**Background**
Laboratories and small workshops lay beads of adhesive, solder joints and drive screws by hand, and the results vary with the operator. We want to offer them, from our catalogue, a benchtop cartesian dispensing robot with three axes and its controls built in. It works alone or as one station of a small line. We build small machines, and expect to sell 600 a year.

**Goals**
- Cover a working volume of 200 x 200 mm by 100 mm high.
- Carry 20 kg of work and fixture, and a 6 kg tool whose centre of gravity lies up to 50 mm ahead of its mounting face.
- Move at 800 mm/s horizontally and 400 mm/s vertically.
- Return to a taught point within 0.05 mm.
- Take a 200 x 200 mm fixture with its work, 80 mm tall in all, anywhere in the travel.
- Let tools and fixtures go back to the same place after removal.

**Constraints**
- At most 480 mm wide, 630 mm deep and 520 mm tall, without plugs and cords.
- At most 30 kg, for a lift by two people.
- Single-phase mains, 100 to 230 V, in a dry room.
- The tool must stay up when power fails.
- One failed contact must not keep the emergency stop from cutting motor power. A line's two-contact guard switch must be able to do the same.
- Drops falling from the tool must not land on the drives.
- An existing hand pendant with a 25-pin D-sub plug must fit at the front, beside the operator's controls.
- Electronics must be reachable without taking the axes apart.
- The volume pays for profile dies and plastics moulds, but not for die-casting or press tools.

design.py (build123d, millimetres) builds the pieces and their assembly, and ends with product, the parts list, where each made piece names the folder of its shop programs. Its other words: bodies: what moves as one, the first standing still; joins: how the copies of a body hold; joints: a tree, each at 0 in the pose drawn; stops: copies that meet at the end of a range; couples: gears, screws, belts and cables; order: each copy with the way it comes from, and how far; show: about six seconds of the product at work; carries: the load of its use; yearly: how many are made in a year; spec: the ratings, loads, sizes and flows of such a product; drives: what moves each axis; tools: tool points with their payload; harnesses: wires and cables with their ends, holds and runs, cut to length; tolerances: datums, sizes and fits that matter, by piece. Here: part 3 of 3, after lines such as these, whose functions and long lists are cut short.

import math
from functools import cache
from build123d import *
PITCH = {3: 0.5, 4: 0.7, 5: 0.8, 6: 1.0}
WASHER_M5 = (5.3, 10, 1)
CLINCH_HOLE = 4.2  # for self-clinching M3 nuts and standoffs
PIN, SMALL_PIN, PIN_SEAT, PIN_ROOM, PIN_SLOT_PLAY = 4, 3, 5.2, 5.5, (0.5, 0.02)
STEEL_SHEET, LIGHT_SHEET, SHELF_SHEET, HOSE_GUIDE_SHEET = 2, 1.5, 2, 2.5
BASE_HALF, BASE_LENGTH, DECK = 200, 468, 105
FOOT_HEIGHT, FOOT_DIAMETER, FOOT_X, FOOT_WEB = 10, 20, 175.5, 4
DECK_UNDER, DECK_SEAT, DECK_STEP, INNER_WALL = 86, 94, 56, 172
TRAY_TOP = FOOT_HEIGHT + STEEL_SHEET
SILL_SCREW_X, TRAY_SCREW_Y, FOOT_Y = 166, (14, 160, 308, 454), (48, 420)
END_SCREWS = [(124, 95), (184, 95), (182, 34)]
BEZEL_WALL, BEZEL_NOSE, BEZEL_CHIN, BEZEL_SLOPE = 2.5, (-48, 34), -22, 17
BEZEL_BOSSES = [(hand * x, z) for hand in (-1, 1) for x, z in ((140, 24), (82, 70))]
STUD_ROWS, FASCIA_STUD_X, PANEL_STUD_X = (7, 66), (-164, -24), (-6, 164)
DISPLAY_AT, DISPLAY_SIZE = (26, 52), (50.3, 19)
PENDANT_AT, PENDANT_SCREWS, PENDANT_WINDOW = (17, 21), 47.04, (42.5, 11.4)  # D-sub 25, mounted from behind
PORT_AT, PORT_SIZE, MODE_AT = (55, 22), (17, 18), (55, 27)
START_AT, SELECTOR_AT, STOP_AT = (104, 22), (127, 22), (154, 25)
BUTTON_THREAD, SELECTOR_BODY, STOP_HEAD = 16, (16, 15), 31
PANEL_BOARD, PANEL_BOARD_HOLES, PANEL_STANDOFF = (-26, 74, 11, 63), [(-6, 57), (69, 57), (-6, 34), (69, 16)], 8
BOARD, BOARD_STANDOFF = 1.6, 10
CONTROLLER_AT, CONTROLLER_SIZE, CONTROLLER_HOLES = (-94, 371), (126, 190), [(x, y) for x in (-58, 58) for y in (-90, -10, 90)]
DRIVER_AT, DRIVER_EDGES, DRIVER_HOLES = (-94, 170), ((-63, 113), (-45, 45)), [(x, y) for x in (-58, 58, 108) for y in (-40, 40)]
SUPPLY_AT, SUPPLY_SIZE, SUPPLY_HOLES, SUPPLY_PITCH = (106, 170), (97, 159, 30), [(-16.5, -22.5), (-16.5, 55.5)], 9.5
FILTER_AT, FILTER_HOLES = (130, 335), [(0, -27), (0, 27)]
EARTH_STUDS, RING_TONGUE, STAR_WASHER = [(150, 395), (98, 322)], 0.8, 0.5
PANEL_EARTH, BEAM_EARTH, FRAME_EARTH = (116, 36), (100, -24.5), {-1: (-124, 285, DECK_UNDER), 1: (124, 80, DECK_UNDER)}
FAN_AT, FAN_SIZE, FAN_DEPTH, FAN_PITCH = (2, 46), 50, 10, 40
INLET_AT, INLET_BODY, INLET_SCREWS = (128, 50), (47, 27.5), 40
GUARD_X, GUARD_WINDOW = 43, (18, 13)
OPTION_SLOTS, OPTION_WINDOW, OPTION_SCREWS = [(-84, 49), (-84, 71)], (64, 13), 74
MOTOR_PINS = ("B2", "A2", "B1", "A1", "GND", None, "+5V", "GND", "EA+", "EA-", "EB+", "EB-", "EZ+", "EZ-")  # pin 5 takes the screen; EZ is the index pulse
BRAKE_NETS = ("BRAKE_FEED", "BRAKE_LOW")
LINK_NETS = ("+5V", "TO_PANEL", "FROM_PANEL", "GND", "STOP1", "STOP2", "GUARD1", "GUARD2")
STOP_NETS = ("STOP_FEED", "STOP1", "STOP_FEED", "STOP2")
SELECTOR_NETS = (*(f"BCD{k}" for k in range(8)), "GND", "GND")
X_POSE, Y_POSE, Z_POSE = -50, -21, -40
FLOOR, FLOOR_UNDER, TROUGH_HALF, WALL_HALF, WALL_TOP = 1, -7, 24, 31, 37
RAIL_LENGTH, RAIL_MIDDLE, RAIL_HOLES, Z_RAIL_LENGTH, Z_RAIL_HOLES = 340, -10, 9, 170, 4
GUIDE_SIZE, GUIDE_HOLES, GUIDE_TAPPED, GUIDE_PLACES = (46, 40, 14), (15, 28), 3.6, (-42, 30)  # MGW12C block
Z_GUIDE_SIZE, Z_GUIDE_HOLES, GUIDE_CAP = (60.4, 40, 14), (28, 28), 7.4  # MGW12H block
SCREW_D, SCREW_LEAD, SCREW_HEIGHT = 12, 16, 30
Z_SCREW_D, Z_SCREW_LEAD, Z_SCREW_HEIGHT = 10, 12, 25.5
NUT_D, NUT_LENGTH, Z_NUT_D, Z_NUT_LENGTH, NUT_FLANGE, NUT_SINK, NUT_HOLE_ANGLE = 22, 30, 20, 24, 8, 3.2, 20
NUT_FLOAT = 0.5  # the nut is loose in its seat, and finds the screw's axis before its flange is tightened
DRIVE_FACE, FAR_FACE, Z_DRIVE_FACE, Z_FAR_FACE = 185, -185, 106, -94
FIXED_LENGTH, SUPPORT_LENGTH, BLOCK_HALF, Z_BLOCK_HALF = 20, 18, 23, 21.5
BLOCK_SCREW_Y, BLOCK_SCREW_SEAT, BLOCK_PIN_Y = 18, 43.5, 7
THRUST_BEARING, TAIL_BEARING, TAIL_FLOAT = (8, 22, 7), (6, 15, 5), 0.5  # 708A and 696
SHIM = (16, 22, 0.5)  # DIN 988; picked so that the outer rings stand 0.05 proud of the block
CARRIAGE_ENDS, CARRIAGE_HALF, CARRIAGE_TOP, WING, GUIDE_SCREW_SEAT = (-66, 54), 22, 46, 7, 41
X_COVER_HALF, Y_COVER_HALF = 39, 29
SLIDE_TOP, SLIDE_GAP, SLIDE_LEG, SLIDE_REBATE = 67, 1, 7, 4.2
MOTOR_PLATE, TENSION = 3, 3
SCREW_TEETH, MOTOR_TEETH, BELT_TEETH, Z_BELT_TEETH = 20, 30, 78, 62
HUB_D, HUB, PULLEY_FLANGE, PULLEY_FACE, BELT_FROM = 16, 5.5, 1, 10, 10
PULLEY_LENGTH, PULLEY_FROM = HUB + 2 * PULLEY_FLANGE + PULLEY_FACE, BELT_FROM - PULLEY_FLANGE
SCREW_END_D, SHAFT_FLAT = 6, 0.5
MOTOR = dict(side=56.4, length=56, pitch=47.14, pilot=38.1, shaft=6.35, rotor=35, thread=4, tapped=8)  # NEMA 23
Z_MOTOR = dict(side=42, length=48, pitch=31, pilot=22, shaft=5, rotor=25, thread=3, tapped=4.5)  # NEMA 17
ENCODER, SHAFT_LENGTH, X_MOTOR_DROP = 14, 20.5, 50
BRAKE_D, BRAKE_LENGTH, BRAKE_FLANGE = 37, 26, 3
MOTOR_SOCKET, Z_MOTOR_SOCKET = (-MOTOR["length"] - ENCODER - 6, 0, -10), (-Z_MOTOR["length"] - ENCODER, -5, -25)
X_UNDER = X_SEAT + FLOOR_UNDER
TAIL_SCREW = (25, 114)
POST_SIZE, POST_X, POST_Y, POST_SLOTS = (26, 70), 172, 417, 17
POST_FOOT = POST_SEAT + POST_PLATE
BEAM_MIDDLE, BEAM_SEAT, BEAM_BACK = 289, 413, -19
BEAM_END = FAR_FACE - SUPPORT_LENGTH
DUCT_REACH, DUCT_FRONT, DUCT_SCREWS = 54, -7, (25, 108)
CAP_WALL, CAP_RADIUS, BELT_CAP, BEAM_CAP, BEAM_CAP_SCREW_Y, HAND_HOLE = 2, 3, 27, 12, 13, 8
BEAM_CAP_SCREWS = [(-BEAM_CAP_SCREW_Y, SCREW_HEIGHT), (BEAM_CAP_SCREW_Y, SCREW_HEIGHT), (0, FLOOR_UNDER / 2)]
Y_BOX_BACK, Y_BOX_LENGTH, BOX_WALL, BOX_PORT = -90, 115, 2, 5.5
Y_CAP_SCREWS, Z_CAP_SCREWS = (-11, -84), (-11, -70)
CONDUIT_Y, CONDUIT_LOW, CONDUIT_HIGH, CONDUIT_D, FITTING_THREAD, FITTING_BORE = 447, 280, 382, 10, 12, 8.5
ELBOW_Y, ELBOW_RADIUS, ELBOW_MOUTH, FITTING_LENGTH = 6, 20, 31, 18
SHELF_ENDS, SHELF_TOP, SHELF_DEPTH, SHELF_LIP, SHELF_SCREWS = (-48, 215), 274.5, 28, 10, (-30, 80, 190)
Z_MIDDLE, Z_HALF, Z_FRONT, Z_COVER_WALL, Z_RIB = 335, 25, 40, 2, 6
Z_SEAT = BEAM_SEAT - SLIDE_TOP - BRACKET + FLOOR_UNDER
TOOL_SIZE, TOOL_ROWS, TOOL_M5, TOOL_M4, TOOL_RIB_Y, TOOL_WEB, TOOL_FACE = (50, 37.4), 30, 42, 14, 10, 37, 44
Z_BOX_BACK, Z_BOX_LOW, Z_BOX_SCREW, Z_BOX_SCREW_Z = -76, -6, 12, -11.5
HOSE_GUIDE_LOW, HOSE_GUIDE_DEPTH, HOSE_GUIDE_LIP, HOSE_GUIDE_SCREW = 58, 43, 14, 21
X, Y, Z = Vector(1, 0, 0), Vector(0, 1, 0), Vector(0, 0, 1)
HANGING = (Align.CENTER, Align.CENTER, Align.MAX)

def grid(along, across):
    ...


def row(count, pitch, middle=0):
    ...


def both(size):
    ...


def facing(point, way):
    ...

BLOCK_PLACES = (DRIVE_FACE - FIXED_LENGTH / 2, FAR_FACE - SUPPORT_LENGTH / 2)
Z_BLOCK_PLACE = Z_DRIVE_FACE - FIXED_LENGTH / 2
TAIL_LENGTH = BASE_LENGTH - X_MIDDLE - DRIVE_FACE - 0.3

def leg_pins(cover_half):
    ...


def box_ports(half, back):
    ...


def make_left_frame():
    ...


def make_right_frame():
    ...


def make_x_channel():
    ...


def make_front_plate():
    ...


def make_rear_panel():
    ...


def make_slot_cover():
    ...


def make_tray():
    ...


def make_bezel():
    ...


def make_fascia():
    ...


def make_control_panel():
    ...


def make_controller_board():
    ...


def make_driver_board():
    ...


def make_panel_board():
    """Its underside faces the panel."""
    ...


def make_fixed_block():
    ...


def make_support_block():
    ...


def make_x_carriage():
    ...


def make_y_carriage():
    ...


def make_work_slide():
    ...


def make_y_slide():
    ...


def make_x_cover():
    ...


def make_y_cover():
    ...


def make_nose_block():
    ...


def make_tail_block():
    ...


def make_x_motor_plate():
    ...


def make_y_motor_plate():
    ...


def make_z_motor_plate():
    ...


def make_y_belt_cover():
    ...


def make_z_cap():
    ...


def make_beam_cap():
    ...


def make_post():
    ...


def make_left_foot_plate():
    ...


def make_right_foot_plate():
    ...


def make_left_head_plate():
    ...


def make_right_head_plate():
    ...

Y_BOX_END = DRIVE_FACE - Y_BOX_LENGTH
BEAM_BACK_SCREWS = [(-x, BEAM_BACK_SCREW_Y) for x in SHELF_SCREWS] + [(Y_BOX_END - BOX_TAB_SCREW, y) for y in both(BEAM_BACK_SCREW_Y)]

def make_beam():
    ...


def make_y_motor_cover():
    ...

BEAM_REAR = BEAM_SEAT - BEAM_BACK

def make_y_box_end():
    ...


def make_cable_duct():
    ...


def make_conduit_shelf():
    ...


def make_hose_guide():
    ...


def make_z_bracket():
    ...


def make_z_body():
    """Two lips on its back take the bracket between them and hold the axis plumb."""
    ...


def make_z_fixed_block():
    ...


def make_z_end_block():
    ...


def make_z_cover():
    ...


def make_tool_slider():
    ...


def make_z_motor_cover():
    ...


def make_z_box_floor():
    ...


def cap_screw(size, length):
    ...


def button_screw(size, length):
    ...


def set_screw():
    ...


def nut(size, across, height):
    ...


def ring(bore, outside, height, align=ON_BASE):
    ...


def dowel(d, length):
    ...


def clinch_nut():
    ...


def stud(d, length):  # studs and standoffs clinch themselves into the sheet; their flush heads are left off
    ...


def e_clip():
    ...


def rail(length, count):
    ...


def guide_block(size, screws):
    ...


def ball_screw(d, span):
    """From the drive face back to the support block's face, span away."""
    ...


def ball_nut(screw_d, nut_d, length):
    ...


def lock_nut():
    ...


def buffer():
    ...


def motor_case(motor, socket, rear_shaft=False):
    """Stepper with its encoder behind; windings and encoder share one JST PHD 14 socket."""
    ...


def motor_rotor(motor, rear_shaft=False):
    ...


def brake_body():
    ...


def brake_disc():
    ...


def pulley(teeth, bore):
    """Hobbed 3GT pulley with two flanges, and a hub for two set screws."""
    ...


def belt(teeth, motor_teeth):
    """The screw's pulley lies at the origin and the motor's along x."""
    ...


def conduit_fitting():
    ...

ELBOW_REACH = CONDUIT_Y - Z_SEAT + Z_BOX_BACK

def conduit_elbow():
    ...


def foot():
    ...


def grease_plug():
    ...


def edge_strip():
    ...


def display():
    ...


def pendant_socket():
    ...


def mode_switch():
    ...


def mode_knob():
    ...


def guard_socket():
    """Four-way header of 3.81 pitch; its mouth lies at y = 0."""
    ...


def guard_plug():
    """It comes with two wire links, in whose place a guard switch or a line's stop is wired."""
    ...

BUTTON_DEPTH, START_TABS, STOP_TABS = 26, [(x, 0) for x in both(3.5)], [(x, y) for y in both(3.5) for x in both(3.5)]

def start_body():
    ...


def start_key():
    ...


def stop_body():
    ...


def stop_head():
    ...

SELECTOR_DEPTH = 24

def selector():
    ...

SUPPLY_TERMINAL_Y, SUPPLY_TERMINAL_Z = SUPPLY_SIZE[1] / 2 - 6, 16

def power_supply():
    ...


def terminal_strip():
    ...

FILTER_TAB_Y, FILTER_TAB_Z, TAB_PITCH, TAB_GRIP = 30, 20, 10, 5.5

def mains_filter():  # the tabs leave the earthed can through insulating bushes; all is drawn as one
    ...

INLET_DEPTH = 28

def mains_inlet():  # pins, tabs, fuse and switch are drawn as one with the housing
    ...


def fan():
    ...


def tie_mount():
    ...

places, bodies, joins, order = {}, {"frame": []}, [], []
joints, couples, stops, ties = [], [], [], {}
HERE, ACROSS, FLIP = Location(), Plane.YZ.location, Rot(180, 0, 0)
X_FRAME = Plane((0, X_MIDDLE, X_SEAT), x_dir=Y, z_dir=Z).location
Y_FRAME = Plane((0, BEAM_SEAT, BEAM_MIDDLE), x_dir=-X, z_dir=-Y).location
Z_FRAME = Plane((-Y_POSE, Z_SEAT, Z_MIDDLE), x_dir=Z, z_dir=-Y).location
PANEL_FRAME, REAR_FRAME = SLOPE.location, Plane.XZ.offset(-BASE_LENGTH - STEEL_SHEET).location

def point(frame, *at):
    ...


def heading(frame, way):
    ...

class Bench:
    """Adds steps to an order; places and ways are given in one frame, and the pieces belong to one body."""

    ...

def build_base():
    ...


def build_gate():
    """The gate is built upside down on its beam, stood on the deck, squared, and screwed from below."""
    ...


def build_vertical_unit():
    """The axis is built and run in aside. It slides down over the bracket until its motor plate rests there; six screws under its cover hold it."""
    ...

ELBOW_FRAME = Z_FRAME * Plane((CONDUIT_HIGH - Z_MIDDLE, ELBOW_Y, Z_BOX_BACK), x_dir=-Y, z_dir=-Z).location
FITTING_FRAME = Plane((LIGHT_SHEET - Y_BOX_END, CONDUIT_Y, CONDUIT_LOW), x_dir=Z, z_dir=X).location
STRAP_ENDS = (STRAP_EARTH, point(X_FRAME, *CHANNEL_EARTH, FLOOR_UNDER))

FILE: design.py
def close_motor_boxes():
    unit, beam, base = Bench(order, "Y carriage", Z_FRAME), Bench(order, "frame", Y_FRAME), Bench(order)
    z_ports, y_ports = box_ports(Z_HALF, Z_BOX_BACK), box_ports(WALL_HALF, Y_BOX_BACK)
    base.tie_mounts("Beam-1", Y, 3.2, beam=((-100, BEAM_REAR, 282), X))
    base.tie_mounts("Post-1", X, 4.1, post=((POST_SIZE[0] / 2 - POST_X, 440, 155), Z))
    base.tie_mounts("Right frame-1", -Z, 1.8, stop_lead=((90, 50, DECK_UNDER), X))
    base.tie_mounts("Left frame-1", -Z, 4.1, **{name: ((-145, y, DECK_UNDER), Y) for name, y in (("deck_rear", 355), ("deck_middle", 255), ("deck_front", 160))})
    base.tie_mounts("Left frame-1", -Z, 2.8, x_middle=((-90, 235, DECK_UNDER), Y), x_deck=((-105, 160, DECK_UNDER), Y))
    base.tie_mounts("X channel-1", -Z, 2.8, x_motor=((5, 280, X_UNDER), X))
    base.tie_mounts("X channel-1", -Z, 2.6, panel=((15, 56, X_UNDER), X))
    box = unit.aside("Z motor box")
    box.put("Z motor cover", HERE)
    elbow = Bench(box.steps, box.body, ELBOW_FRAME)
    elbow.put("Conduit elbow", HERE)
    elbow.put("Fitting lock nut", Pos(0, 0, -BOX_WALL - 3.5) * Rot(0, 0, 90), -Z, 20)
    Bench(box.steps, box.body).tie_mounts("Z motor cover-1", -Y, 2.6, z_box=((17, Z_SEAT - Z_BOX_BACK - BOX_WALL, 356), Z))
    box.put("Hose guide", Plane((HOSE_GUIDE_LOW, 0, Z_BOX_BACK), x_dir=-Y, z_dir=X).location, X)
    box.screws("Button screw M3x6", [(HOSE_GUIDE_LOW + HOSE_GUIDE_SCREW, y, Z_BOX_BACK - HOSE_GUIDE_SHEET) for y, z in z_ports], -Z)
    box.put("Z box floor", Pos(Z_BOX_LOW - LIGHT_SHEET, 0, 0) * ACROSS, -X)
    box.screws("Button screw M3x6", [(Z_BOX_LOW - LIGHT_SHEET, y, z) for y, z in z_ports], -X)
    unit.step(["@Z motor box"], -Z, 80)
    unit.screws("Cap screw M3x8", [(Z_DRIVE_FACE + MOTOR_PLATE, y, z) for y, z in z_ports], X)
    for hand in both(1):
        unit.screws("Button screw M3x8", [(Z_BOX_SCREW, hand * Z_HALF, Z_BOX_SCREW_Z)], Y * hand)
    base.put("Y box end", Pos(-Y_BOX_END, BEAM_REAR, BEAM_MIDDLE), Y)
    beam.screws("Button screw M3x6", [(x, y, BEAM_BACK - LIGHT_SHEET) for x, y in BEAM_BACK_SCREWS[-2:]], -Z)
    base.on(shift=FITTING_FRAME).put("Conduit fitting", HERE)
    base.on(shift=FITTING_FRAME).put("Fitting lock nut", Pos(0, 0, -LIGHT_SHEET - 3.5), -Z, 12)
    on_beam, on_frame = beam.star_washers([(*BEAM_EARTH, BEAM_BACK)], -Z, RING_TONGUE), base.star_washers([FRAME_EARTH[-1], *STRAP_ENDS], -Z, RING_TONGUE)
    base.put("Conduit shelf", Pos(0, BEAM_REAR, SHELF_TOP), Y)
    beam.screws("Button screw M3x6", [(x, y, BEAM_BACK - SHELF_SHEET) for x, y in BEAM_BACK_SCREWS[:-2]], -Z)
    beam.screws("Button screw M4x8", on_beam, -Z)
    base.screws("Button screw M4x8", on_frame, -Z)
    unit.put("Z cap", Pos(Z_DRIVE_FACE + MOTOR_PLATE, 0, 0) * ACROSS, X)
    unit.screws("Cap screw M3x6", [(Z_DRIVE_FACE + MOTOR_PLATE + CAP_WALL, 0, z) for z in Z_CAP_SCREWS], X)
    beam.put("Y motor cover", HERE, -Z, 80)
    beam.screws("Cap screw M3x8", [(DRIVE_FACE + MOTOR_PLATE, y, z) for y, z in y_ports], X)
    beam.screws("Button screw M3x6", [(Y_BOX_END - LIGHT_SHEET, y, z) for y, z in y_ports], -X)
    beam.put("Y belt cover", Pos(DRIVE_FACE + MOTOR_PLATE, 0, 0) * ACROSS, X)
    beam.screws("Cap screw M3x6", [(DRIVE_FACE + MOTOR_PLATE + CAP_WALL, 0, z) for z in Y_CAP_SCREWS], X)
    beam.put("Beam cap", Pos(BEAM_END, 0, 0) * ACROSS * Rot(0, 180, 0), -X)
    beam.screws("Cap screw M3x8", [(BEAM_END - CAP_WALL, y, z) for y, z in BEAM_CAP_SCREWS], -X)
    duct = base.on(shift=Pos(-POST_X, POST_Y, POST_FOOT))
    duct.put("Cable duct", HERE, X)
    duct.screws("Button screw M3x6", [(0, POST_SIZE[1] / 2 + LIGHT_SHEET, z) for z in DUCT_SCREWS], Y)


def fit_front():
    base = Bench(order)
    front = base.aside("front")
    front.put("Bezel", HERE)
    front.press("Insert M4", [facing((x, -STEEL_SHEET, z), Y) for x, z in BEZEL_BOSSES], "Bezel-1", Y)  # knurled, and melted in
    panel, face, board = front.on(shift=PANEL_FRAME), LIGHT_SHEET, LIGHT_SHEET - PANEL_STANDOFF
    for name, stud_x in (("Fascia", FASCIA_STUD_X), ("Control panel", PANEL_STUD_X)):
        studs = [(x, y) for x in stud_x for y in STUD_ROWS]
        sheet = panel.aside(f"{name} with studs")
        [copy] = sheet.put(name, HERE)
        sheet.press("Stud M3x8", [Pos(*p, face) * FLIP for p in studs], copy)
        if stud_x is PANEL_STUD_X:
            sheet.press("Standoff M3x8", [Pos(*p, face) * FLIP for p in PANEL_BOARD_HOLES], copy)
            sheet.press("Earth stud", Pos(*PANEL_EARTH, face) * FLIP, copy)
        panel.step([f"@{name} with studs"], Z, 30)
        panel.screws("Nut M3", [(*p, -BEZEL_WALL) for p in studs], -Z)
    loaded = panel.aside("loaded panel board")
    loaded.put("Panel board", Pos(0, 0, board) * FLIP)
    loaded.press("Code display", Pos(*DISPLAY_AT, board), "Panel board-1", how="solder")
    loaded.press("Pendant socket", Pos(*PENDANT_AT, board), "Panel board-1", how="solder")
    switch, _ = loaded.unit([(name, None, Pos(*MODE_AT, board)) for name in ("Mode switch", "Mode knob")])
    joins.append([switch, "Panel board-1", "solder"])
    panel.step(["@loaded panel board"], -Z, 50)
    panel.screws("Button screw M3x6", [(*p, board - BOARD) for p in PANEL_BOARD_HOLES], -Z)
    for body, key, at in (("Start button", "Start key", START_AT), ("Stop button", "Stop mushroom", STOP_AT)):
        panel.unit([(body, None, Pos(*at, face)), (key, None, Pos(*at, face))])
        panel.put("Button ring nut", Pos(*at, -4), -Z, 40)
    on_stud = panel.star_washers([(*PANEL_EARTH, 0)], -Z, RING_TONGUE)
    panel.press("Program selector", Pos(*SELECTOR_AT, face), "Control panel-1", how="snap")
    panel.screws("Earth nut", on_stud, -Z)
    on_frame = base.star_washers([FRAME_EARTH[1]], -Z, RING_TONGUE)
    base.step(["@front"], -Y, 60)
    base.screws("Button screw M4x8", on_frame, -Z)
    base.screws("Button screw M4x8", [(x, 0, z) for x, z in BEZEL_BOSSES], Y)


BOARD_LEVEL = FOOT_HEIGHT + BOARD_STANDOFF
GUARD_PLACE = Pos(CONTROLLER_AT[0] + GUARD_X, CONTROLLER_AT[1] + CONTROLLER_SIZE[1] / 2, BOARD_LEVEL + BOARD)


def fit_electronics():
    base, shifted = Bench(order), lambda at, points, z: [(at[0] + x, at[1] + y, z) for x, y in points]
    tray = base.aside("loaded tray")
    tray.put("Tray", Pos(0, 0, FOOT_HEIGHT))
    boards = (("Controller board", CONTROLLER_AT, CONTROLLER_HOLES), ("Driver board", DRIVER_AT, DRIVER_HOLES))
    tray.press("Standoff M3x10", [Pos(p) for _, at, points in boards for p in shifted(at, points, FOOT_HEIGHT)], "Tray-1", -Z)
    tray.press("Stud M3x8", [Pos(p) for p in shifted(FILTER_AT, FILTER_HOLES, FOOT_HEIGHT)], "Tray-1", -Z)
    tray.press("Earth stud", [Pos(*p, FOOT_HEIGHT) for p in EARTH_STUDS], "Tray-1", -Z)
    for name, at, points in boards:
        tray.put(name, Pos(*at, BOARD_LEVEL))
        tray.screws("Button screw M3x6", shifted(at, points, BOARD_LEVEL + BOARD), Z)
    tray.press("Guard socket", GUARD_PLACE, "Controller board-1", how="solder")
    tray.unit([(name, None, Pos(*SUPPLY_AT, TRAY_TOP)) for name in ("Power supply", "Supply terminal strip")])
    tray.screws("Button screw M3x5", shifted(SUPPLY_AT, SUPPLY_HOLES, FOOT_HEIGHT), -Z)  # they may reach 3 into the case, no more
    tray.put("Mains filter", Pos(*FILTER_AT, TRAY_TOP))
    tray.screws("Nut M3", shifted(FILTER_AT, FILTER_HOLES, TRAY_TOP + 0.8), Z)
    earth_seats = tray.star_washers([(*p, TRAY_TOP) for p in EARTH_STUDS], Z, RING_TONGUE)
    tray.tie_mounts("Tray-1", Z, 2.6, tray=((25, 262, TRAY_TOP), X))
    tray.screws("Earth nut", earth_seats, Z)
    base.step(["@loaded tray"], -Z, 60)
    base.screws("Button screw M4x8", base.star_washers([(x, y, FOOT_HEIGHT) for x in both(SILL_SCREW_X) for y in TRAY_SCREW_Y], -Z), -Z)

    back = base.on(shift=REAR_FRAME)
    rear = back.aside("loaded rear panel")
    rear.put("Rear panel", HERE)
    cover_screws = [(x + dx, z) for x, z in OPTION_SLOTS for dx in both(OPTION_SCREWS / 2)]
    rear.press("Clinch nut M3", [Pos(*p, STEEL_SHEET) for p in cover_screws], "Rear panel-1")
    rear.put("Fan", Pos(*FAN_AT, STEEL_SHEET))
    rear.screws("Cap screw M3x16 with thread lock", shifted(FAN_AT, grid(FAN_PITCH, FAN_PITCH), 0), -Z)
    rear.screws("Nut M3", shifted(FAN_AT, grid(FAN_PITCH, FAN_PITCH), STEEL_SHEET + FAN_DEPTH), Z)
    rear.put("Mains inlet", Pos(*INLET_AT, 0) * FLIP, -Z)
    ears = [(0, z) for z in both(INLET_SCREWS / 2)]
    rear.screws("Button screw M3x8", shifted(INLET_AT, ears, -3), -Z)
    rear.screws("Nut M3", shifted(INLET_AT, ears, STEEL_SHEET), Z)
    rear.put("Slot cover", [Pos(*p, -LIGHT_SHEET) for p in OPTION_SLOTS], -Z)
    rear.screws("Button screw M3x6", [(*p, -LIGHT_SHEET) for p in cover_screws], -Z)
    back.step(["@loaded rear panel"], -Z, 50)
    back.screws("Button screw M4x10", back.star_washers([(hand * x, z, 0) for hand in both(1) for x, z in END_SCREWS], -Z), -Z)
    base.press("Guard plug", GUARD_PLACE, "Guard socket-1", Y, "snap")
    base.put("Tail block", Pos(0, BASE_LENGTH - TAIL_LENGTH, DECK))
    back.screws("Button screw M3x8", [(x, TAIL_SCREW[1], 0) for x in both(TAIL_SCREW[0])], -Z)


build_base()
build_gate()
build_vertical_unit()
close_motor_boxes()
fit_front()
fit_electronics()

# 230 V, 1.2 A: inlet with switch and T3.15 A fuse, filter, power supply. The inlet's earth has a stud of its own on the tray.
# Earth goes on to both side frames and the rear panel by serrated washers and bare threads, and by wires to the X channel, the beam and the control panel.
# 24 V, 6.5 A from the power supply: driver board J1 (fuse 5 A) and controller J1 (fuse 1 A); each makes its own 5 V and 3.3 V.
# Stop loop, 24 V, two channels of 30 mA: stop button (driver J6, Panel harness), the pendant's stop and enabling switches (panel J1), guard socket (controller J5, Ribbon), coils of K1 and K2.
# VM, 24 V behind the contacts of K1 and K2 in series: the three stages. A stop parts it from the supply and shorts it through a resistor; the relays stay off until Start is pressed.
# A chopper holds VM under 27 V: what slowing or sinking axes return goes into that resistor, in pulses of 5.6 A.
# X motor 2.1 A rms at peak thrust, half that at rated, with encoder: DRV8461 and RS-422 receiver at driver J5, X harness. Y motor 2.1 A: J4, Gate harness. Z motor 1.9 A: J3, Gate harness and Z loop.
# Z brake 0.21 A: 0.5 A fuse, a contact of each relay and a MOSFET at driver J3, Gate harness and Z loop. Fan 0.06 A with speed signal: controller J4, Fan lead.
# 5 V, 0.35 A from driver J6: panel board J3 and the pendant, Panel harness. Start button and selector: panel board J5 and J4.
def socket(board, ref, **more):
    return {"board": f"{board} board-1", "ref": ref, **more}

def end_on(copy, by, at, out, row=None, pins=None, **more):
    """An end on a piece, given in that piece's coordinates."""
    name, number = copy.rsplit("-", 1)
    frame = places[name][int(number) - 1]
    if row:
        more["row"] = heading(frame, row)
    if pins:
        more["pins"] = {pin: point(frame, at[0] + x, at[1] + y, at[2]) for pin, (x, y) in pins.items()}
    return {"on": copy, "by": by, "at": point(frame, *at), "out": heading(frame, out), **more}


def in_row(names, pitch):
    return {name: (x, 0) for name, x in zip(names, row(len(names), pitch))}


def terminals(first, *names):
    """Neighbours on the power supply's strip, which reads +V +V -V -V FG N L."""
    middle = (first + (len(names) - 1) / 2 - 3) * SUPPLY_PITCH
    return end_on("Supply terminal strip-1", "fork", (middle, SUPPLY_TERMINAL_Y, SUPPLY_TERMINAL_Z), Y, Z, pins=in_row(names, SUPPLY_PITCH))


def filter_tabs(side):
    return end_on("Mains filter-1", "spade 6.3", (0, side * (FILTER_TAB_Y - TAB_GRIP), FILTER_TAB_Z), Y * side, pins=in_row("NL", 2 * TAB_PITCH))


def earth_ring(number, out, sheet=STEEL_SHEET, **more):
    return end_on(f"Earth stud-{number}", "ring M4", (0, 0, sheet + STAR_WASHER), out, Z, **more)


def screwed_ring(at, out):
    """A ring terminal on the serrated washer that lies there."""
    number, _ = min(enumerate(places["Serrated washer M4"], 1), key=lambda washer: (washer[1].position - Vector(at)).length)
    return {**end_on(f"Serrated washer M4-{number}", "ring M4", (0, 0, STAR_WASHER), X, Z), "out": list(out)}


def held(*names):
    return {name: ties[name] for name in names}


def motor_wires(axis, start, end, size, amps):
    return straight_wires([f"{axis}_{net}" for net in MOTOR_PINS[:4]], start, end, f"{size} flex", ("blue", "green", "red", "black"), amps)


def encoder_cores(axis):
    """Four twisted pairs (supply, A, B, index) under a screen."""
    colours = {5: "screen", 7: "red", 8: "blue", 9: "white", 10: "brown", 11: "green", 12: "yellow", 13: "grey", 14: "pink"}
    nets = [net if net in ("GND", "+5V") else f"{axis}_{net}" for net in MOTOR_PINS]
    return [[nets[pin - 1], str(pin), str(pin), colour, 0.1 if pin in (7, 8) else 0.02] for pin, colour in colours.items()]


def encoder_cable(axis, start, end):
    return {"kind": "4x2xAWG28 screened twisted-pair robot cable", "d": 3.8, "from": start, "to": end, "cores": encoder_cores(axis)}


def encoder_tails(axis):
    """In a motor box the jacket ends at the last tie; the pairs and the drain wire go on to the plug."""
    return [[net, f"jacket.{pin}", f"{axis} motor.{pin}", "AWG28 PTFE " + colour.replace("screen", "black"), amps] for net, pin, _, colour, amps in encoder_cores(axis)]


def jacket_end(tie, way, **more):
    return {"by": "strip", "at": list(Vector(ties[tie]["at"]) + way * JACKET_PAST_TIE), "along": list(way), **more}


def straight_wires(nets, start, end, size, colours, amps):
    return [[net, f"{start}.{pin}", f"{end}.{pin}", f"{size} {colour}", amps] for pin, (net, colour) in enumerate(zip(nets, colours), 1)]


def brake_wires(start, first, end, last):
    return [[net, f"{start}.{first + k}", f"{end}.{last + k}", f"AWG26 flex {colour}", 0.21] for k, (net, colour) in enumerate(zip(BRAKE_NETS, ("orange", "violet")))]


def mains_wires(start, end, suffix=""):
    return [[pole + suffix, f"{start}.{pole}", f"{end}.{pole}", f"0.75 mm2 {colour}", 1.2] for pole, colour in (("L", "brown"), ("N", "blue"))]


EARTH_WIRE, ON_TRAY, BRAKE_PIN, JACKET_PAST_TIE = "0.75 mm2 green-yellow", ties["tray"]["tie"], len(MOTOR_PINS) + 1, 6
BRAKE_PLUG = {"by": "JST SM 2", "at": [21, 374, 338], "row": [0, 1, 0], "body": "Y carriage"}
DUCT_PLUG = {"by": "DF11 16", "at": [-133, 430, 212], "row": [1, 0, 0]}
harnesses = [
    # The cable that flexes is a spare part of its own, made up with its conduit; it plugs in in the Z motor box and in the duct.
    # It is threaded through the motor box and tied in it first, and plugged while the box is held off its seat
    {"name": "Z loop", "after": "Conduit shelf-1",
     "ends": {"Z motor": end_on("Z motor-1", "JST PHD 14", Z_MOTOR_SOCKET, -X, Y, after="Z cover-1"), "jacket": jacket_end("z_box", -Z, body="Y carriage"),
              "brake": {**BRAKE_PLUG, "out": [-1, 0, 0], "mates": "Brake lead.plug", "after": "Z cover-1"},
              "duct": {**DUCT_PLUG, "out": [0, 0, 1], "mates": "Gate.duct", "fitted_in_place": True}},
     "holds": {"elbow": {"by": "Conduit elbow-1", "at": point(ELBOW_FRAME, ELBOW_MOUTH - 3, 0, ELBOW_REACH), "along": [1, 0, 0]},
               "fitting": {"by": "Conduit fitting-1", "at": point(FITTING_FRAME, 0, 0, FITTING_LENGTH - 3), "along": [1, 0, 0]},
               "z_box": {**ties["z_box"], "after": ties["z_box"]["tie"]}},
     "runs": [["Z motor", 70, [32, 394, 345], [25, 396, 334], "jacket", JACKET_PAST_TIE, "z_box"], ["brake", 64, [2, 378, 336], [3, 390, 334], [14, 397, 336], "jacket"],
              ["z_box", 98, [15, 394, 374], [15, 402, 382], [15, 425, 382], [21, 441, 382], "elbow"],
              {"via": ["elbow", 354, [80, CONDUIT_Y, 378], [120, CONDUIT_Y, 359], [143, CONDUIT_Y, 320], [131, CONDUIT_Y, 292], [100, CONDUIT_Y, 281], "fitting"], "cover": "conduit 7"},
              ["fitting", 130, [-105, 446, 277], [-120, 445, 270], [-125, 444, 254], "duct"]],
     "wires": motor_wires("Z", "duct", "Z motor", "AWG26", 1.9) + brake_wires("duct", BRAKE_PIN, "brake", 1) + encoder_tails("Z"),
     "cables": [encoder_cable("Z", "duct", "jacket")]},
    # The four leads to the driver board lie in loops before it: with the robot on its left side, the tray is laid flat on the bench and plugged in the open
    {"name": "Gate", "after": "Conduit shelf-1",
     "ends": {"duct": {**DUCT_PLUG, "out": [0, 0, -1], "mates": "Z loop.duct"}, "Y motor": end_on("Motor-2", "JST PHD 14", MOTOR_SOCKET, -X, Y),
              "beam earth": screwed_ring(point(Y_FRAME, *BEAM_EARTH, BEAM_BACK), X), "frame earth": screwed_ring(FRAME_EARTH[-1], Y),
              "Z stage": socket("Driver", "J3"), "Y stage": socket("Driver", "J4"), "jacket": jacket_end("beam", X)},
     "holds": held("beam", "post", "deck_rear", "deck_middle", "deck_front"),
     "runs": [["Y motor", 63, [-88, 471, 289], [-79, 456, 286], [-85, 443, 283], "jacket", JACKET_PAST_TIE, "beam"], ["beam earth", 59, [-78, 438, 305], [-80, 437, 289], "jacket"],
              ["beam", 148, [-118, 438, 275], [-125, 438, 256], [-140, 442, 205], "post"], ["duct", 60, "post"], ["deck_rear", 68, [-137, 322, 76], "frame earth"],
              {"via": ["post", 158, [-137, 441, 110], [-137, 437, 84], [-137, 418, 72], "deck_rear", 102, "deck_middle", 97, "deck_front"], "cover": "grey braid"},
              {"via": ["deck_front", 230, [-158, 105, 74], [-160, 68, 68], [-137, 54, 64], [-117, 75, 60], [-121, 115, 56], "Z stage"], "cover": "grey braid"},
              {"via": ["deck_front", 280, [-150, 95, 58], [-145, 45, 46], [-115, 32, 44], [-96, 65, 48], [-96, 115, 55], "Y stage"], "cover": "grey braid"}],
     "wires": motor_wires("Z", "Z stage", "duct", "AWG24", 1.9) + brake_wires("Z stage", BRAKE_PIN, "duct", BRAKE_PIN)
     + motor_wires("Y", "Y stage", "Y motor", "AWG24", 2.1) + encoder_tails("Y") + [["PE", "frame earth.1", "beam earth.1", EARTH_WIRE]],
     "cables": [encoder_cable("Z", "Z stage", "duct"), encoder_cable("Y", "Y stage", "jacket")]},
    {"name": "Brake lead", "after": "Z cover-1",
     "ends": {"coil": end_on("Brake-1", "lead", (-BRAKE_LENGTH, 0, 10), -X, Y), "plug": {**BRAKE_PLUG, "out": [1, 0, 0], "mates": "Z loop.brake"}},
     "runs": [["coil", 55, [28, 359, 339], [39, 367, 338], "plug"]], "wires": brake_wires("plug", 1, "coil", 1)},
    {"name": "X earth", "after": "Conduit shelf-1", "ends": {"frame": screwed_ring(STRAP_ENDS[0], X), "channel": screwed_ring(STRAP_ENDS[1], -X)},
     "runs": [["frame", 95, "channel"]], "wires": [["PE", "frame.1", "channel.1", EARTH_WIRE]]},
    {"name": "X", "after": "Cable duct-1",
     "ends": {"X motor": end_on("Motor-1", "JST PHD 14", MOTOR_SOCKET, -X, Y), "X stage": socket("Driver", "J5")},
     "holds": held("x_motor", "x_middle", "x_deck"),
     "runs": [{"via": ["X motor", 110, "x_motor", 128, "x_middle", 80, "x_deck", 280, [-104, 100, 78], [-95, 58, 77], [-70, 45, 74], [-56, 72, 68], [-66, 115, 57], "X stage"], "cover": "grey braid"}],
     "wires": motor_wires("X", "X stage", "X motor", "AWG24", 2.1), "cables": [encoder_cable("X", "X stage", "X motor")]},
    {"name": "Start", "after": "Program selector-1",
     "ends": {"board": socket("Panel", "J5"), "button": end_on("Start button-1", "solder", (0, 0, -BUTTON_DEPTH), -Z, X, pitch=7)},
     "runs": [{"via": ["board", 60, "button"], "cover": "twisted"}],
     "wires": straight_wires(("START", "GND"), "board", "button", "AWG26", ("white", "black"), 0.01)},
    {"name": "Selector", "after": "Program selector-1",
     "ends": {"board": socket("Panel", "J4"), "switch": end_on("Program selector-1", "JST PHD 10", (0, 0, -SELECTOR_DEPTH), -Z, X)},
     "runs": [["board", 120, [90, 18, 50], "switch"]],
     "wires": straight_wires(SELECTOR_NETS, "board", "switch", "AWG28", ["grey"] * 8 + ["black"] * 2, 0.01)},
    {"name": "Panel", "after": "@front",
     "ends": {"board": socket("Panel", "J3"), "driver": socket("Driver", "J6"),
              "stop": end_on("Stop button-1", "spade 2.8", (0, 0, TAB_GRIP - BUTTON_DEPTH), -Z, X, pins=dict(zip("1234", STOP_TABS)))},
     "holds": held("panel", "stop_lead"),
     "runs": [["board", 115, [62, 0, 54], [58, 30, 54], "panel"], ["stop", 112, [150, 20, 48], [135, 42, 62], "stop_lead", 84, "panel"],
              {"via": ["panel", 330, [-18, 52, 46], [-30, 30, 30], [5, 16, 20], [42, 42, 20], [36, 88, 26], [-10, 104, 42], [-42, 120, 50], "driver"], "cover": "grey braid"}],
     "wires": straight_wires(LINK_NETS, "driver", "board", "AWG26", ("red", "white", "green", "black", "orange", "violet", "brown", "grey"), 0.35)
     + [[net, f"driver.{len(LINK_NETS) + pin}", f"stop.{pin}", f"AWG24 {colour}", 0.03] for pin, (net, colour) in enumerate(zip(STOP_NETS, ("yellow", "orange", "yellow", "violet")), 1)]},
    {"name": "Panel earth", "after": "@front",
     "ends": {"panel": earth_ring(1, -X, LIGHT_SHEET, after="Program selector-1"), "frame": screwed_ring(FRAME_EARTH[1], -Y)},
     "runs": [["panel", 138, [95, -22, 65], [110, 0, 56], [123, 40, 76], "frame"]], "wires": [["PE", "panel.1", "frame.1", EARTH_WIRE]]},
    {"name": "Ribbon", "after": ON_TRAY,
     "ends": {"controller": socket("Controller", "J2", exit=[0, -1, 0]), "driver": socket("Driver", "J2", exit=[0, 1, 0])},
     "runs": [["controller", 78, "driver"]],
     "cables": [{"kind": "ribbon 40-way", "from": "controller", "to": "driver", "amps": 0.05}]},
    {"name": "24 V", "after": ON_TRAY,
     "ends": {"supply": terminals(0, "1", "2", "3", "4"), "driver": socket("Driver", "J1"), "controller": socket("Controller", "J1")},
     "holds": held("tray"),
     "runs": [["supply", 90, [70, 280, 24], "tray", 118, "driver"], ["tray", 95, "controller"]],
     "wires": [["+24V", "supply.1", "driver.1", "AWG18 red", 5], ["GND", "supply.3", "driver.2", "AWG18 black", 5],
               ["+24V", "supply.2", "controller.1", "AWG18 red", 0.7], ["GND", "supply.4", "controller.2", "AWG18 black", 0.7]]},
    {"name": "Filtered mains", "after": ON_TRAY, "ends": {"filter": filter_tabs(-1), "supply": terminals(5, "N", "L")},
     "runs": [["filter", 45, "supply"]], "wires": mains_wires("filter", "supply", "1")},
    {"name": "Supply earth", "after": ON_TRAY, "ends": {"stud": earth_ring(3, -Y), "supply": terminals(4, "FG")},
     "runs": [["stud", 65, "supply"]], "wires": [["PE", "stud.1", "supply.FG", EARTH_WIRE]]},
    {"name": "Mains", "after": ON_TRAY,
     "ends": {"inlet": end_on("Mains inlet-1", "spade 6.3", (-TAB_PITCH / 2, 0, TAB_GRIP - INLET_DEPTH), -Z, pins=in_row("NL", TAB_PITCH)), "filter": filter_tabs(1)},
     "runs": [{"via": ["inlet", 114, [136, 403, 70], "filter"], "cover": "sleeve"}], "wires": mains_wires("inlet", "filter")},
    {"name": "Protective earth", "after": ON_TRAY,
     "ends": {"inlet": end_on("Mains inlet-1", "spade 6.3", (TAB_PITCH, 0, TAB_GRIP - INLET_DEPTH), -Z), "stud": earth_ring(2, Y)},
     "runs": [["inlet", 110, [152, 408, 48], [152, 425, 24], "stud"]], "wires": [["PE", "inlet.1", "stud.1", EARTH_WIRE]]},
    {"name": "Fan lead", "after": ON_TRAY,
     "ends": {"fan": end_on("Fan-1", "lead", (-22, -12, FAN_DEPTH), Z, Y), "controller": socket("Controller", "J4")},
     "runs": [["fan", 120, [-55, 425, 50], "controller"]],
     "wires": straight_wires(("GND", "+24V_P", "FAN_SIGNAL"), "controller", "fan", "AWG26", ("black", "red", "yellow"), 0.06)},
]

# ---------------------------------------------------------------- Pieces
PROFILE, BAR, SHEET, STEEL = "aluminium 6063-T6", "aluminium 6061-T6", "aluminium 5052-H32", "steel DC01"
SILVER, GREY, CAP_GREY = "aluminium", "#858b94", "#c9ccd2 plastic"


def made(material, finish, *names):
    return {name: {"folder": name.lower().replace(" ", "_"), "material": material, "finish": finish} for name in names}


def bought(what, finish, material, grams, threads=()):
    return {"bought": what, "finish": finish, "material": material, "grams": grams, **({"threads": list(threads)} if threads else {})}


def thread(d, start, end, male=False, pitch=None):
    return {"male": male, "d": d, "pitch": pitch or PITCH[d], "from": list(start), "to": list(end)}


def motor_threads(motor, start, way):
    return [thread(motor["thread"], (start, y, z), (start + way * motor["tapped"], y, z)) for y, z in grid(motor["pitch"], motor["pitch"])]


def guide_threads(screws):
    return [thread(3, (x, y, GUIDE_SIZE[2]), (x, y, GUIDE_SIZE[2] - GUIDE_TAPPED)) for x, y in grid(*screws)]


def bought_pulley(teeth, bore, grams):
    return bought(f"timing pulley 3GT, {teeth} teeth, for a 9 mm belt, two flanges, bore {bore:g} H7", SILVER, "aluminium", grams,
                  [thread(3, way * HUB_D / 2 + Z * HUB / 2, way * bore / 2 + Z * HUB / 2) for way in (X, Y)])


GUIDE, Z_GUIDE = "profile rail guide MGW12 with MGW12C ball blocks", "profile rail guide MGW12 with long MGW12H ball block"
BALL_SCREW, Z_BALL_SCREW = "rolled ball screw 12 x 16 C10 with flanged nut, machined ends", "rolled ball screw 10 x 12 C10 with flanged nut, machined ends"
STEPPER = "stepper motor NEMA 23, flange tapped M4, 24 V 2.8 A, 2.5 mH, 1.26 N m, with incremental encoder and index"
Z_STEPPER = "stepper motor NEMA 17, 24 V 2.5 A, 1.5 mH, 0.55 N m, double shaft, with incremental encoder and index"
BRAKE = "spring-applied brake 0.36 N m, 24 V 5 W"
SUPPLY = "enclosed switching power supply LRS-150F-24, 100-240 V to 24 V 6.5 A 150 W"
ANGULAR = "angular contact ball bearing 708A, 8 x 22 x 7"
START, STOP = "push button switch 16 mm, square, 1 NO, 24 V 1 A", "emergency stop button 16 mm, latching, 2 NC, 24 V 2 A"
MODE = "slide switch SS12D07 for boards, 8 mm knob, 30 V 0.3 A"
LOCK_THREAD = [thread(8, (-1, 0, 0), (PULLEY_FROM, 0, 0), True, 1)]
FITTING_MALE = [thread(FITTING_THREAD, (0, 0, 0), (0, 0, -6), True, 1.5)]
BUTTON_MALE = [thread(BUTTON_THREAD, (0, 0, 0), (0, 0, -12), True, 1)]
Z_MOTOR_REAR = -Z_MOTOR["length"] - ENCODER

pieces = {
    **made(PROFILE, SILVER, "Left frame", "Right frame", "X channel", "X cover", "Post", "Beam", "Y cover", "Y motor cover", "Z body", "Z cover", "Z motor cover"),
    **made(BAR, SILVER, "Nose block", "Tail block", "Fixed block", "Support block", "X carriage", "Y carriage", "Work slide", "Y slide",
           "Left foot plate", "Right foot plate", "Left head plate", "Right head plate", "Z bracket", "Z fixed block", "Z end block", "Tool slider"),
    **made(SHEET, SILVER, "Slot cover", "Y box end", "Z box floor", "Cable duct", "Conduit shelf", "Hose guide"),
    **made(SHEET, "#d9dade paint", "Fascia", "Control panel"),
    **made(STEEL, "zinc steel", "Tray", "Rear panel", "Front plate", "X motor plate", "Y motor plate", "Z motor plate"),
    **made("ABS V0", GREY + " plastic", "Bezel"),
    **made("ABS", CAP_GREY, "Y belt cover", "Z cap", "Beam cap"),
    **made("FR4", "green plastic", "Controller board", "Driver board"),
    **made("FR4", "black plastic", "Panel board"),
    "Rail": bought(GUIDE, "steel", "steel", 505),
    "Z rail": bought(Z_GUIDE, "steel", "steel", 255),
    "Guide block": bought(GUIDE, "steel", "steel", 71, guide_threads(GUIDE_HOLES)),
    "Z guide block": bought(Z_GUIDE, "steel", "steel", 103, guide_threads(Z_GUIDE_HOLES)),
    "Ball screw": bought(BALL_SCREW, "steel", "steel", 310, LOCK_THREAD),
    "Ball nut": bought(BALL_SCREW, "steel", "steel", 100),
    "Z ball screw": bought(Z_BALL_SCREW, "steel", "steel", 120, LOCK_THREAD),
    "Z ball nut": bought(Z_BALL_SCREW, "steel", "steel", 75),
    "Thrust bearing outer ring": bought(ANGULAR, "steel", "steel", 9),
    "Thrust bearing inner ring": bought(ANGULAR, "steel", "steel", 3),
    "Tail bearing outer ring": {"bought": "BEARING 696"},
    "Tail bearing inner ring": {"bought": "BEARING 696"},
    "Bearing lock nut": bought("self-locking precision lock nut M8 x 1", "blackened steel", "steel", 5, [thread(8, (0, 0, 0), (0, 0, 8), pitch=1)]),
    "Buffer": bought("urethane plug-in buffer 7 x 8.5", "black rubber", "rubber", 0.5),
    "Motor": bought(STEPPER, "black paint", "steel", 500, motor_threads(MOTOR, 0, -1)),
    "Motor rotor": bought(STEPPER, "steel", "steel", 260),
    "Z motor": bought(Z_STEPPER, "black paint", "steel", 280, motor_threads(Z_MOTOR, 0, -1) + motor_threads(Z_MOTOR, Z_MOTOR_REAR, 1)),
    "Z motor rotor": bought(Z_STEPPER, "steel", "steel", 120),
    "Brake": bought(BRAKE, "zinc steel", "steel", 175),
    "Brake disc": bought(BRAKE, "blackened steel", "steel", 12),
    "Timing belt": bought("toothed belt 234-3GT-9, 3 mm pitch", "black rubber", "rubber", 6),
    "Z timing belt": bought("toothed belt 186-3GT-9, 3 mm pitch", "black rubber", "rubber", 5),
    "Screw pulley": bought_pulley(SCREW_TEETH, SCREW_END_D, 10),
    "Motor pulley": bought_pulley(MOTOR_TEETH, MOTOR["shaft"], 21),
    "Z motor pulley": bought_pulley(SCREW_TEETH, Z_MOTOR["shaft"], 10),
    "Conduit elbow": bought("conduit elbow fitting M12 x 1.5 for 10 mm conduit", "black plastic", "PA6", 8, FITTING_MALE),
    "Conduit fitting": bought("straight conduit fitting M12 x 1.5 for 10 mm conduit", "black plastic", "PA6", 4, FITTING_MALE),
    "Fitting lock nut": bought("gland lock nut M12 x 1.5", "black plastic", "PA6", 1, [thread(FITTING_THREAD, (0, 0, 0), (0, 0, 3.5), pitch=1.5)]),
    "Grease plug": bought("rubber blanking plug for a 6 mm hole", "black rubber", "rubber", 0.2),
    "Foot": bought("screw-on rubber foot 20 x 12 with steel washer", "black rubber", "rubber", 5),
    "Code display": bought("four-digit LED display CC56-12SRWA", "black plastic", "PC", 9),
    "Pendant socket": bought("D-sub 25 socket, straight, for boards", "black plastic", "PBT-GF30", 12),
    "Mode switch": bought(MODE, "black plastic", "PA6", 0.6),
    "Mode knob": bought(MODE, "black plastic", "PA6", 0.1),
    "Guard socket": bought("pluggable terminal header 3.81, 4-way, angled, for boards", "green plastic", "PA6", 1),
    "Guard plug": bought("pluggable terminal plug 3.81, 4-way, with two wire links", "green plastic", "PA6", 4),
    "Start button": bought(START, "#3a3f4a plastic", "PC", 8, BUTTON_MALE),
    "Start key": bought(START, "#dfe3ee plastic", "PC", 1),
    "Stop button": bought(STOP, "black plastic", "PA6", 16, BUTTON_MALE),
    "Stop mushroom": bought(STOP, "#b3261e plastic", "PC", 7),
    "Button ring nut": bought("ring nut M16 x 1", "black plastic", "PA6", 1, [thread(BUTTON_THREAD, (0, 0, 0), (0, 0, 4), pitch=1)]),
    "Program selector": bought("two-digit BCD pushwheel switch, snap-in", "black plastic", "PC", 8),
    "Power supply": bought(SUPPLY, "aluminium", "aluminium", 465, [thread(3, (*p, 0), (*p, 5)) for p in SUPPLY_HOLES]),
    "Supply terminal strip": bought(SUPPLY, "black plastic", "PA6-GF30 V0", 15),
    "Mains filter": bought("mains filter 250 V 6 A", "zinc steel", "steel", 70),
    "Mains inlet": bought("IEC C14 mains inlet 250 V with T3.15 A fuse and two-pole switch", "black plastic", "PA6-GF30 V0", 35),
    "Fan": bought("fan 50 x 10, 24 V 1.5 W, with speed signal", "black plastic", "PBT-GF30", 18),
    "Bearing shim": bought("shim rings DIN 988 16 x 22, picked to 0.5", "steel", "steel", 0.7),
    "Serrated washer M4": bought("serrated lock washer DIN 6798 A 4.3", "zinc steel", "steel", 0.1),
    "Edge grommet": bought("edge grommet strip for 2 mm sheet, cut to length", "black rubber", "rubber", 3),
    "Tie mount": bought("self-adhesive cable tie mount 19 x 19", "white plastic", "PA6", 1),
    **{name: {"bought": "ISO4762 " + name.split()[2], "finish": "zinc steel"} for name in places if name.startswith("Cap screw")},
    **{name: {"bought": "ISO7380 " + name.split()[2], "finish": "zinc steel"} for name in places if name.startswith("Button screw")},
    "Set screw M3x5 with thread lock": {"bought": "ISO4026 M3x5"},
    "Washer M5": {"bought": "ISO7089 M5"},
    "Nut M3": {"bought": "ISO4032 M3"},
    "Earth nut": {"bought": "ISO4032 M4"},
    "Earth stud": {"bought": "STUD M4x12"},
    "Stud M3x8": {"bought": "STUD M3x8"},
    "Standoff M3x8": {"bought": "STANDOFF M3x8"},
    "Standoff M3x10": {"bought": "STANDOFF M3x10"},
    "Clinch nut M3": {"bought": "CLINCH M3"},
    "Insert M4": {"bought": "INSERT M4x6"},
    "Dowel 4x10": {"bought": "ISO2338 4x10"},
    "Dowel 3x8": {"bought": "ISO2338 3x8"},
    "E-clip": {"bought": "DIN6799 5"},
}


def doweled(seat, pins, *more):
    """The face that a piece seats on, and the pin holes that locate it."""
    return {"general": "ISO 2768-mK", "datums": [list(seat), *map(list, pins)], "features": [*({"at": list(p), "d": PIN, "size": "H7"} for p in pins), *more]}


def bearing_height(length, height, bearing):
    return doweled((-length / 2, 0, FLOOR), [(-length / 2, -BLOCK_PIN_Y, FLOOR + 3)], {"at": [-3, 0, height], "d": bearing[1], "size": "H7", "position": 0.05})


def floor_height(x):
    return doweled((0, 8, 0), [(x, y, -2) for y in both(BLOCK_PIN_Y)], {"at": [20, BLOCK_SCREW_Y, FLOOR], "place": 0.02})


# Floor and bearing blocks hold each screw parallel to its rail; the nut's float takes up the rest
tolerances = {"Fixed block": bearing_height(FIXED_LENGTH, SCREW_HEIGHT, THRUST_BEARING), "Support block": bearing_height(SUPPORT_LENGTH, SCREW_HEIGHT, TAIL_BEARING),
              "Z fixed block": bearing_height(FIXED_LENGTH, Z_SCREW_HEIGHT, THRUST_BEARING),
              "X channel": floor_height(BLOCK_PLACES[0]), "Beam": floor_height(BLOCK_PLACES[0]), "Z body": floor_height(Z_BLOCK_PLACE),
              **{name: doweled((0, 0, CARRIAGE_TOP), [(*p, CARRIAGE_TOP - WING / 2) for p in leg_pins(half)], {"at": [0, 0, GUIDE_SIZE[2]], "place": 0.05},
                               {"at": [CARRIAGE_ENDS[0] + 5, 0, SCREW_HEIGHT], "d": NUT_D + NUT_FLOAT, "position": 0.1})
                 for name, half in (("X carriage", X_COVER_HALF), ("Y carriage", Y_COVER_HALF))}}


def copies(name, piece):
    return [where * piece for where in places[name]]


if __name__ == "__main__":
    assembly = Compound(children=[
        *copies("Left frame", make_left_frame()),  # Left frame
        *copies("Right frame", make_right_frame()),  # Right frame
        *copies("X channel", make_x_channel()),  # X channel
        *copies("X cover", make_x_cover()),  # X cover
        *copies("Post", make_post()),  # Post
        *copies("Beam", make_beam()),  # Beam
        *copies("Y cover", make_y_cover()),  # Y cover
        *copies("Y motor cover", make_y_motor_cover()),  # Y motor cover
        *copies("Z body", make_z_body()),  # Z body
        *copies("Z cover", make_z_cover()),  # Z cover
        *copies("Z motor cover", make_z_motor_cover()),  # Z motor cover
        *copies("Nose block", make_nose_block()),  # Nose block
        *copies("Tail block", make_tail_block()),  # Tail block
        *copies("Fixed block", make_fixed_block()),  # Fixed block
        *copies("Support block", make_support_block()),  # Support block
        *copies("X carriage", make_x_carriage()),  # X carriage
        *copies("Y carriage", make_y_carriage()),  # Y carriage
        *copies("Work slide", make_work_slide()),  # Work slide
        *copies("Y slide", make_y_slide()),  # Y slide
        *copies("Left foot plate", make_left_foot_plate()),  # Left foot plate
        *copies("Right foot plate", make_right_foot_plate()),  # Right foot plate
        *copies("Left head plate", make_left_head_plate()),  # Left head plate
        *copies("Right head plate", make_right_head_plate()),  # Right head plate
        *copies("Z bracket", make_z_bracket()),  # Z bracket
        *copies("Z fixed block", make_z_fixed_block()),  # Z fixed block
        *copies("Z end block", make_z_end_block()),  # Z end block
        *copies("Tool slider", make_tool_slider()),  # Tool slider
        *copies("Slot cover", make_slot_cover()),  # Slot cover
        *copies("Y box end", make_y_box_end()),  # Y box end
        *copies("Z box floor", make_z_box_floor()),  # Z box floor
        *copies("Cable duct", make_cable_duct()),  # Cable duct
        *copies("Conduit shelf", make_conduit_shelf()),  # Conduit shelf
        *copies("Hose guide", make_hose_guide()),  # Hose guide
        *copies("Fascia", make_fascia()),  # Fascia
        *copies("Control panel", make_control_panel()),  # Control panel
        *copies("Tray", make_tray()),  # Tray
        *copies("Rear panel", make_rear_panel()),  # Rear panel
        *copies("Front plate", make_front_plate()),  # Front plate
        *copies("X motor plate", make_x_motor_plate()),  # X motor plate
        *copies("Y motor plate", make_y_motor_plate()),  # Y motor plate
        *copies("Z motor plate", make_z_motor_plate()),  # Z motor plate
        *copies("Bezel", make_bezel()),  # Bezel
        *copies("Y belt cover", make_y_belt_cover()),  # Y belt cover
        *copies("Z cap", make_z_cap()),  # Z cap
        *copies("Beam cap", make_beam_cap()),  # Beam cap
        *copies("Controller board", make_controller_board()),  # Controller board
        *copies("Driver board", make_driver_board()),  # Driver board
        *copies("Panel board", make_panel_board()),  # Panel board
        *copies("Rail", rail(RAIL_LENGTH, RAIL_HOLES)),  # Rail
        *copies("Z rail", rail(Z_RAIL_LENGTH, Z_RAIL_HOLES)),  # Z rail
        *copies("Guide block", guide_block(GUIDE_SIZE, GUIDE_HOLES)),  # Guide block
        *copies("Z guide block", guide_block(Z_GUIDE_SIZE, Z_GUIDE_HOLES)),  # Z guide block
        *copies("Ball screw", ball_screw(SCREW_D, DRIVE_FACE - FAR_FACE)),  # Ball screw
        *copies("Ball nut", ball_nut(SCREW_D, NUT_D, NUT_LENGTH)),  # Ball nut
        *copies("Z ball screw", ball_screw(Z_SCREW_D, Z_DRIVE_FACE - Z_FAR_FACE)),  # Z ball screw
        *copies("Z ball nut", ball_nut(Z_SCREW_D, Z_NUT_D, Z_NUT_LENGTH)),  # Z ball nut
        *copies("Thrust bearing outer ring", ring(12.6, *THRUST_BEARING[1:])),  # Thrust bearing outer ring
        *copies("Thrust bearing inner ring", ring(THRUST_BEARING[0], 12.5, THRUST_BEARING[2])),  # Thrust bearing inner ring
        *copies("Tail bearing outer ring", ring(9, *TAIL_BEARING[1:])),  # Tail bearing outer ring
        *copies("Tail bearing inner ring", ring(TAIL_BEARING[0], 8.9, TAIL_BEARING[2])),  # Tail bearing inner ring
        *copies("Bearing lock nut", lock_nut()),  # Bearing lock nut
        *copies("Buffer", buffer()),  # Buffer
        *copies("Motor", motor_case(MOTOR, MOTOR_SOCKET)),  # Motor
        *copies("Motor rotor", motor_rotor(MOTOR)),  # Motor rotor
        *copies("Z motor", motor_case(Z_MOTOR, Z_MOTOR_SOCKET, True)),  # Z motor
        *copies("Z motor rotor", motor_rotor(Z_MOTOR, True)),  # Z motor rotor
        *copies("Brake", brake_body()),  # Brake
        *copies("Brake disc", brake_disc()),  # Brake disc
        *copies("Timing belt", belt(BELT_TEETH, MOTOR_TEETH)),  # Timing belt
        *copies("Z timing belt", belt(Z_BELT_TEETH, SCREW_TEETH)),  # Z timing belt
        *copies("Screw pulley", pulley(SCREW_TEETH, SCREW_END_D)),  # Screw pulley
        *copies("Motor pulley", pulley(MOTOR_TEETH, MOTOR["shaft"])),  # Motor pulley
        *copies("Z motor pulley", pulley(SCREW_TEETH, Z_MOTOR["shaft"])),  # Z motor pulley
        *copies("Conduit elbow", conduit_elbow()),  # Conduit elbow
        *copies("Conduit fitting", conduit_fitting()),  # Conduit fitting
        *copies("Fitting lock nut", nut(FITTING_THREAD, 15, 3.5)),  # Fitting lock nut
        *copies("Grease plug", grease_plug()),  # Grease plug
        *copies("Foot", foot()),  # Foot
        *copies("Code display", display()),  # Code display
        *copies("Pendant socket", pendant_socket()),  # Pendant socket
        *copies("Mode switch", mode_switch()),  # Mode switch
        *copies("Mode knob", mode_knob()),  # Mode knob
        *copies("Guard socket", guard_socket()),  # Guard socket
        *copies("Guard plug", guard_plug()),  # Guard plug
        *copies("Start button", start_body()),  # Start button
        *copies("Start key", start_key()),  # Start key
        *copies("Stop button", stop_body()),  # Stop button
        *copies("Stop mushroom", stop_head()),  # Stop mushroom
        *copies("Button ring nut", nut(BUTTON_THREAD, 19, 4)),  # Button ring nut
        *copies("Program selector", selector()),  # Program selector
        *copies("Power supply", power_supply()),  # Power supply
        *copies("Supply terminal strip", terminal_strip()),  # Supply terminal strip
        *copies("Mains filter", mains_filter()),  # Mains filter
        *copies("Mains inlet", mains_inlet()),  # Mains inlet
        *copies("Fan", fan()),  # Fan
        *copies("Tie mount", tie_mount()),  # Tie mount
        *copies("Bearing shim", ring(*SHIM)),  # Bearing shim
        *copies("Serrated washer M4", ring(4.3, 8, STAR_WASHER)),  # Serrated washer M4
        *copies("Edge grommet", edge_strip()),  # Edge grommet
        *copies("Cap screw M3x6", cap_screw(3, 6)),  # Cap screw M3x6
        *copies("Cap screw M3x6 with thread lock", cap_screw(3, 6)),  # Cap screw M3x6 with thread lock
        *copies("Cap screw M3x8 with thread lock", cap_screw(3, 8)),  # Cap screw M3x8 with thread lock
        *copies("Button screw M3x5", button_screw(3, 5)),  # Button screw M3x5
        *copies("Cap screw M4x12", cap_screw(4, 12)),  # Cap screw M4x12
        *copies("Cap screw M4x10 with thread lock", cap_screw(4, 10)),  # Cap screw M4x10 with thread lock
        *copies("Cap screw M3x10 with thread lock", cap_screw(3, 10)),  # Cap screw M3x10 with thread lock
        *copies("Cap screw M3x30", cap_screw(3, 30)),  # Cap screw M3x30
        *copies("Cap screw M4x50", cap_screw(4, 50)),  # Cap screw M4x50
        *copies("Cap screw M3x8", cap_screw(3, 8)),  # Cap screw M3x8
        *copies("Cap screw M4x22", cap_screw(4, 22)),  # Cap screw M4x22
        *copies("Cap screw M3x20", cap_screw(3, 20)),  # Cap screw M3x20
        *copies("Cap screw M6x16", cap_screw(6, 16)),  # Cap screw M6x16
        *copies("Cap screw M5x30", cap_screw(5, 30)),  # Cap screw M5x30
        *copies("Cap screw M5x12 with thread lock", cap_screw(5, 12)),  # Cap screw M5x12 with thread lock
        *copies("Cap screw M3x25", cap_screw(3, 25)),  # Cap screw M3x25
        *copies("Washer M5", ring(*WASHER_M5)),  # Washer M5
        *copies("Cap screw M3x16 with thread lock", cap_screw(3, 16)),  # Cap screw M3x16 with thread lock
        *copies("Button screw M4x10", button_screw(4, 10)),  # Button screw M4x10
        *copies("Button screw M3x8", button_screw(3, 8)),  # Button screw M3x8
        *copies("Button screw M3x6", button_screw(3, 6)),  # Button screw M3x6
        *copies("Button screw M4x8", button_screw(4, 8)),  # Button screw M4x8
        *copies("Set screw M3x5 with thread lock", set_screw()),  # Set screw M3x5 with thread lock
        *copies("Nut M3", nut(3, 5.5, 2.4)),  # Nut M3
        *copies("Earth nut", nut(4, 7, 3.2)),  # Earth nut
        *copies("Earth stud", stud(4, 12)),  # Earth stud
        *copies("Stud M3x8", stud(3, 8)),  # Stud M3x8
        *copies("Standoff M3x8", ring(3, CLINCH_HOLE, PANEL_STANDOFF)),  # Standoff M3x8
        *copies("Standoff M3x10", ring(3, CLINCH_HOLE, BOARD_STANDOFF)),  # Standoff M3x10
        *copies("Clinch nut M3", clinch_nut()),  # Clinch nut M3
        *copies("Insert M4", ring(4, 5, 6, HANGING)),  # Insert M4
        *copies("Dowel 4x10", dowel(PIN, 10)),  # Dowel 4x10
        *copies("Dowel 3x8", dowel(SMALL_PIN, 8)),  # Dowel 3x8
        *copies("E-clip", e_clip()),  # E-clip
    ])

product = {
    "name": "Benchtop cartesian dispensing robot, three axes",
    "yearly": 600,
    "pieces": pieces,
    "bodies": bodies,
    "joins": joins,
    "joints": joints,
    "stops": stops,
    "couples": couples,
    # A motor turn moves X or Y 24 mm and Z 12 mm. The motors are commutated from their encoders, so they don't pull out: 0.95 and 0.42 N m give 214 and 189 N.
    # The rated thrust holds to 500 mm/s on X and Y and to 300 on Z; at top speed 50 N and 85 N are left, and Z needs 63 N for its full load
    "drives": [{"joint": "X", "by": ["Motor-1", "Motor rotor-1"], "rated": 100, "peak": 200, "speed": 800},
               {"joint": "Y", "by": ["Motor-2", "Motor rotor-2"], "rated": 100, "peak": 200, "speed": 800},
               {"joint": "Z", "by": ["Z motor-1", "Z motor rotor-1"], "rated": 110, "peak": 180, "speed": 400, "brake": True}],
    "tools": [{"on": "Tool slider-1", "at": point(Z_FRAME, Z_POSE, 0, TOOL_FACE), "payload_kg": 6},
              {"on": "Work slide-1", "at": point(X_FRAME, X_POSE, 0, SLIDE_TOP), "payload_kg": 20}],
    "carries": [{"on": ["Work slide-1"], "newtons": 200}, {"on": ["Tool slider-1"], "newtons": 60}],
    "harnesses": harnesses,
    "order": order,
    "tolerances": tolerances,
    "show": [{"move": {"Z": 90}, "seconds": 0.5}, {"move": {"X": -50, "Y": 121}, "seconds": 0.6}, {"move": {"Z": -10}, "seconds": 0.5},
             {"move": {"Y": -79}, "seconds": 0.9}, {"move": {"X": 150}, "seconds": 0.9}, {"move": {"Y": 121}, "seconds": 0.9},
             {"move": {"X": -50}, "seconds": 0.9}, {"move": {"Z": 90}, "seconds": 0.5}, {"move": {"X": 0, "Y": 0, "Z": 0}, "seconds": 0.7}],
    "spec": {"grams": 27000, "volts": 230, "watts": 150},
}
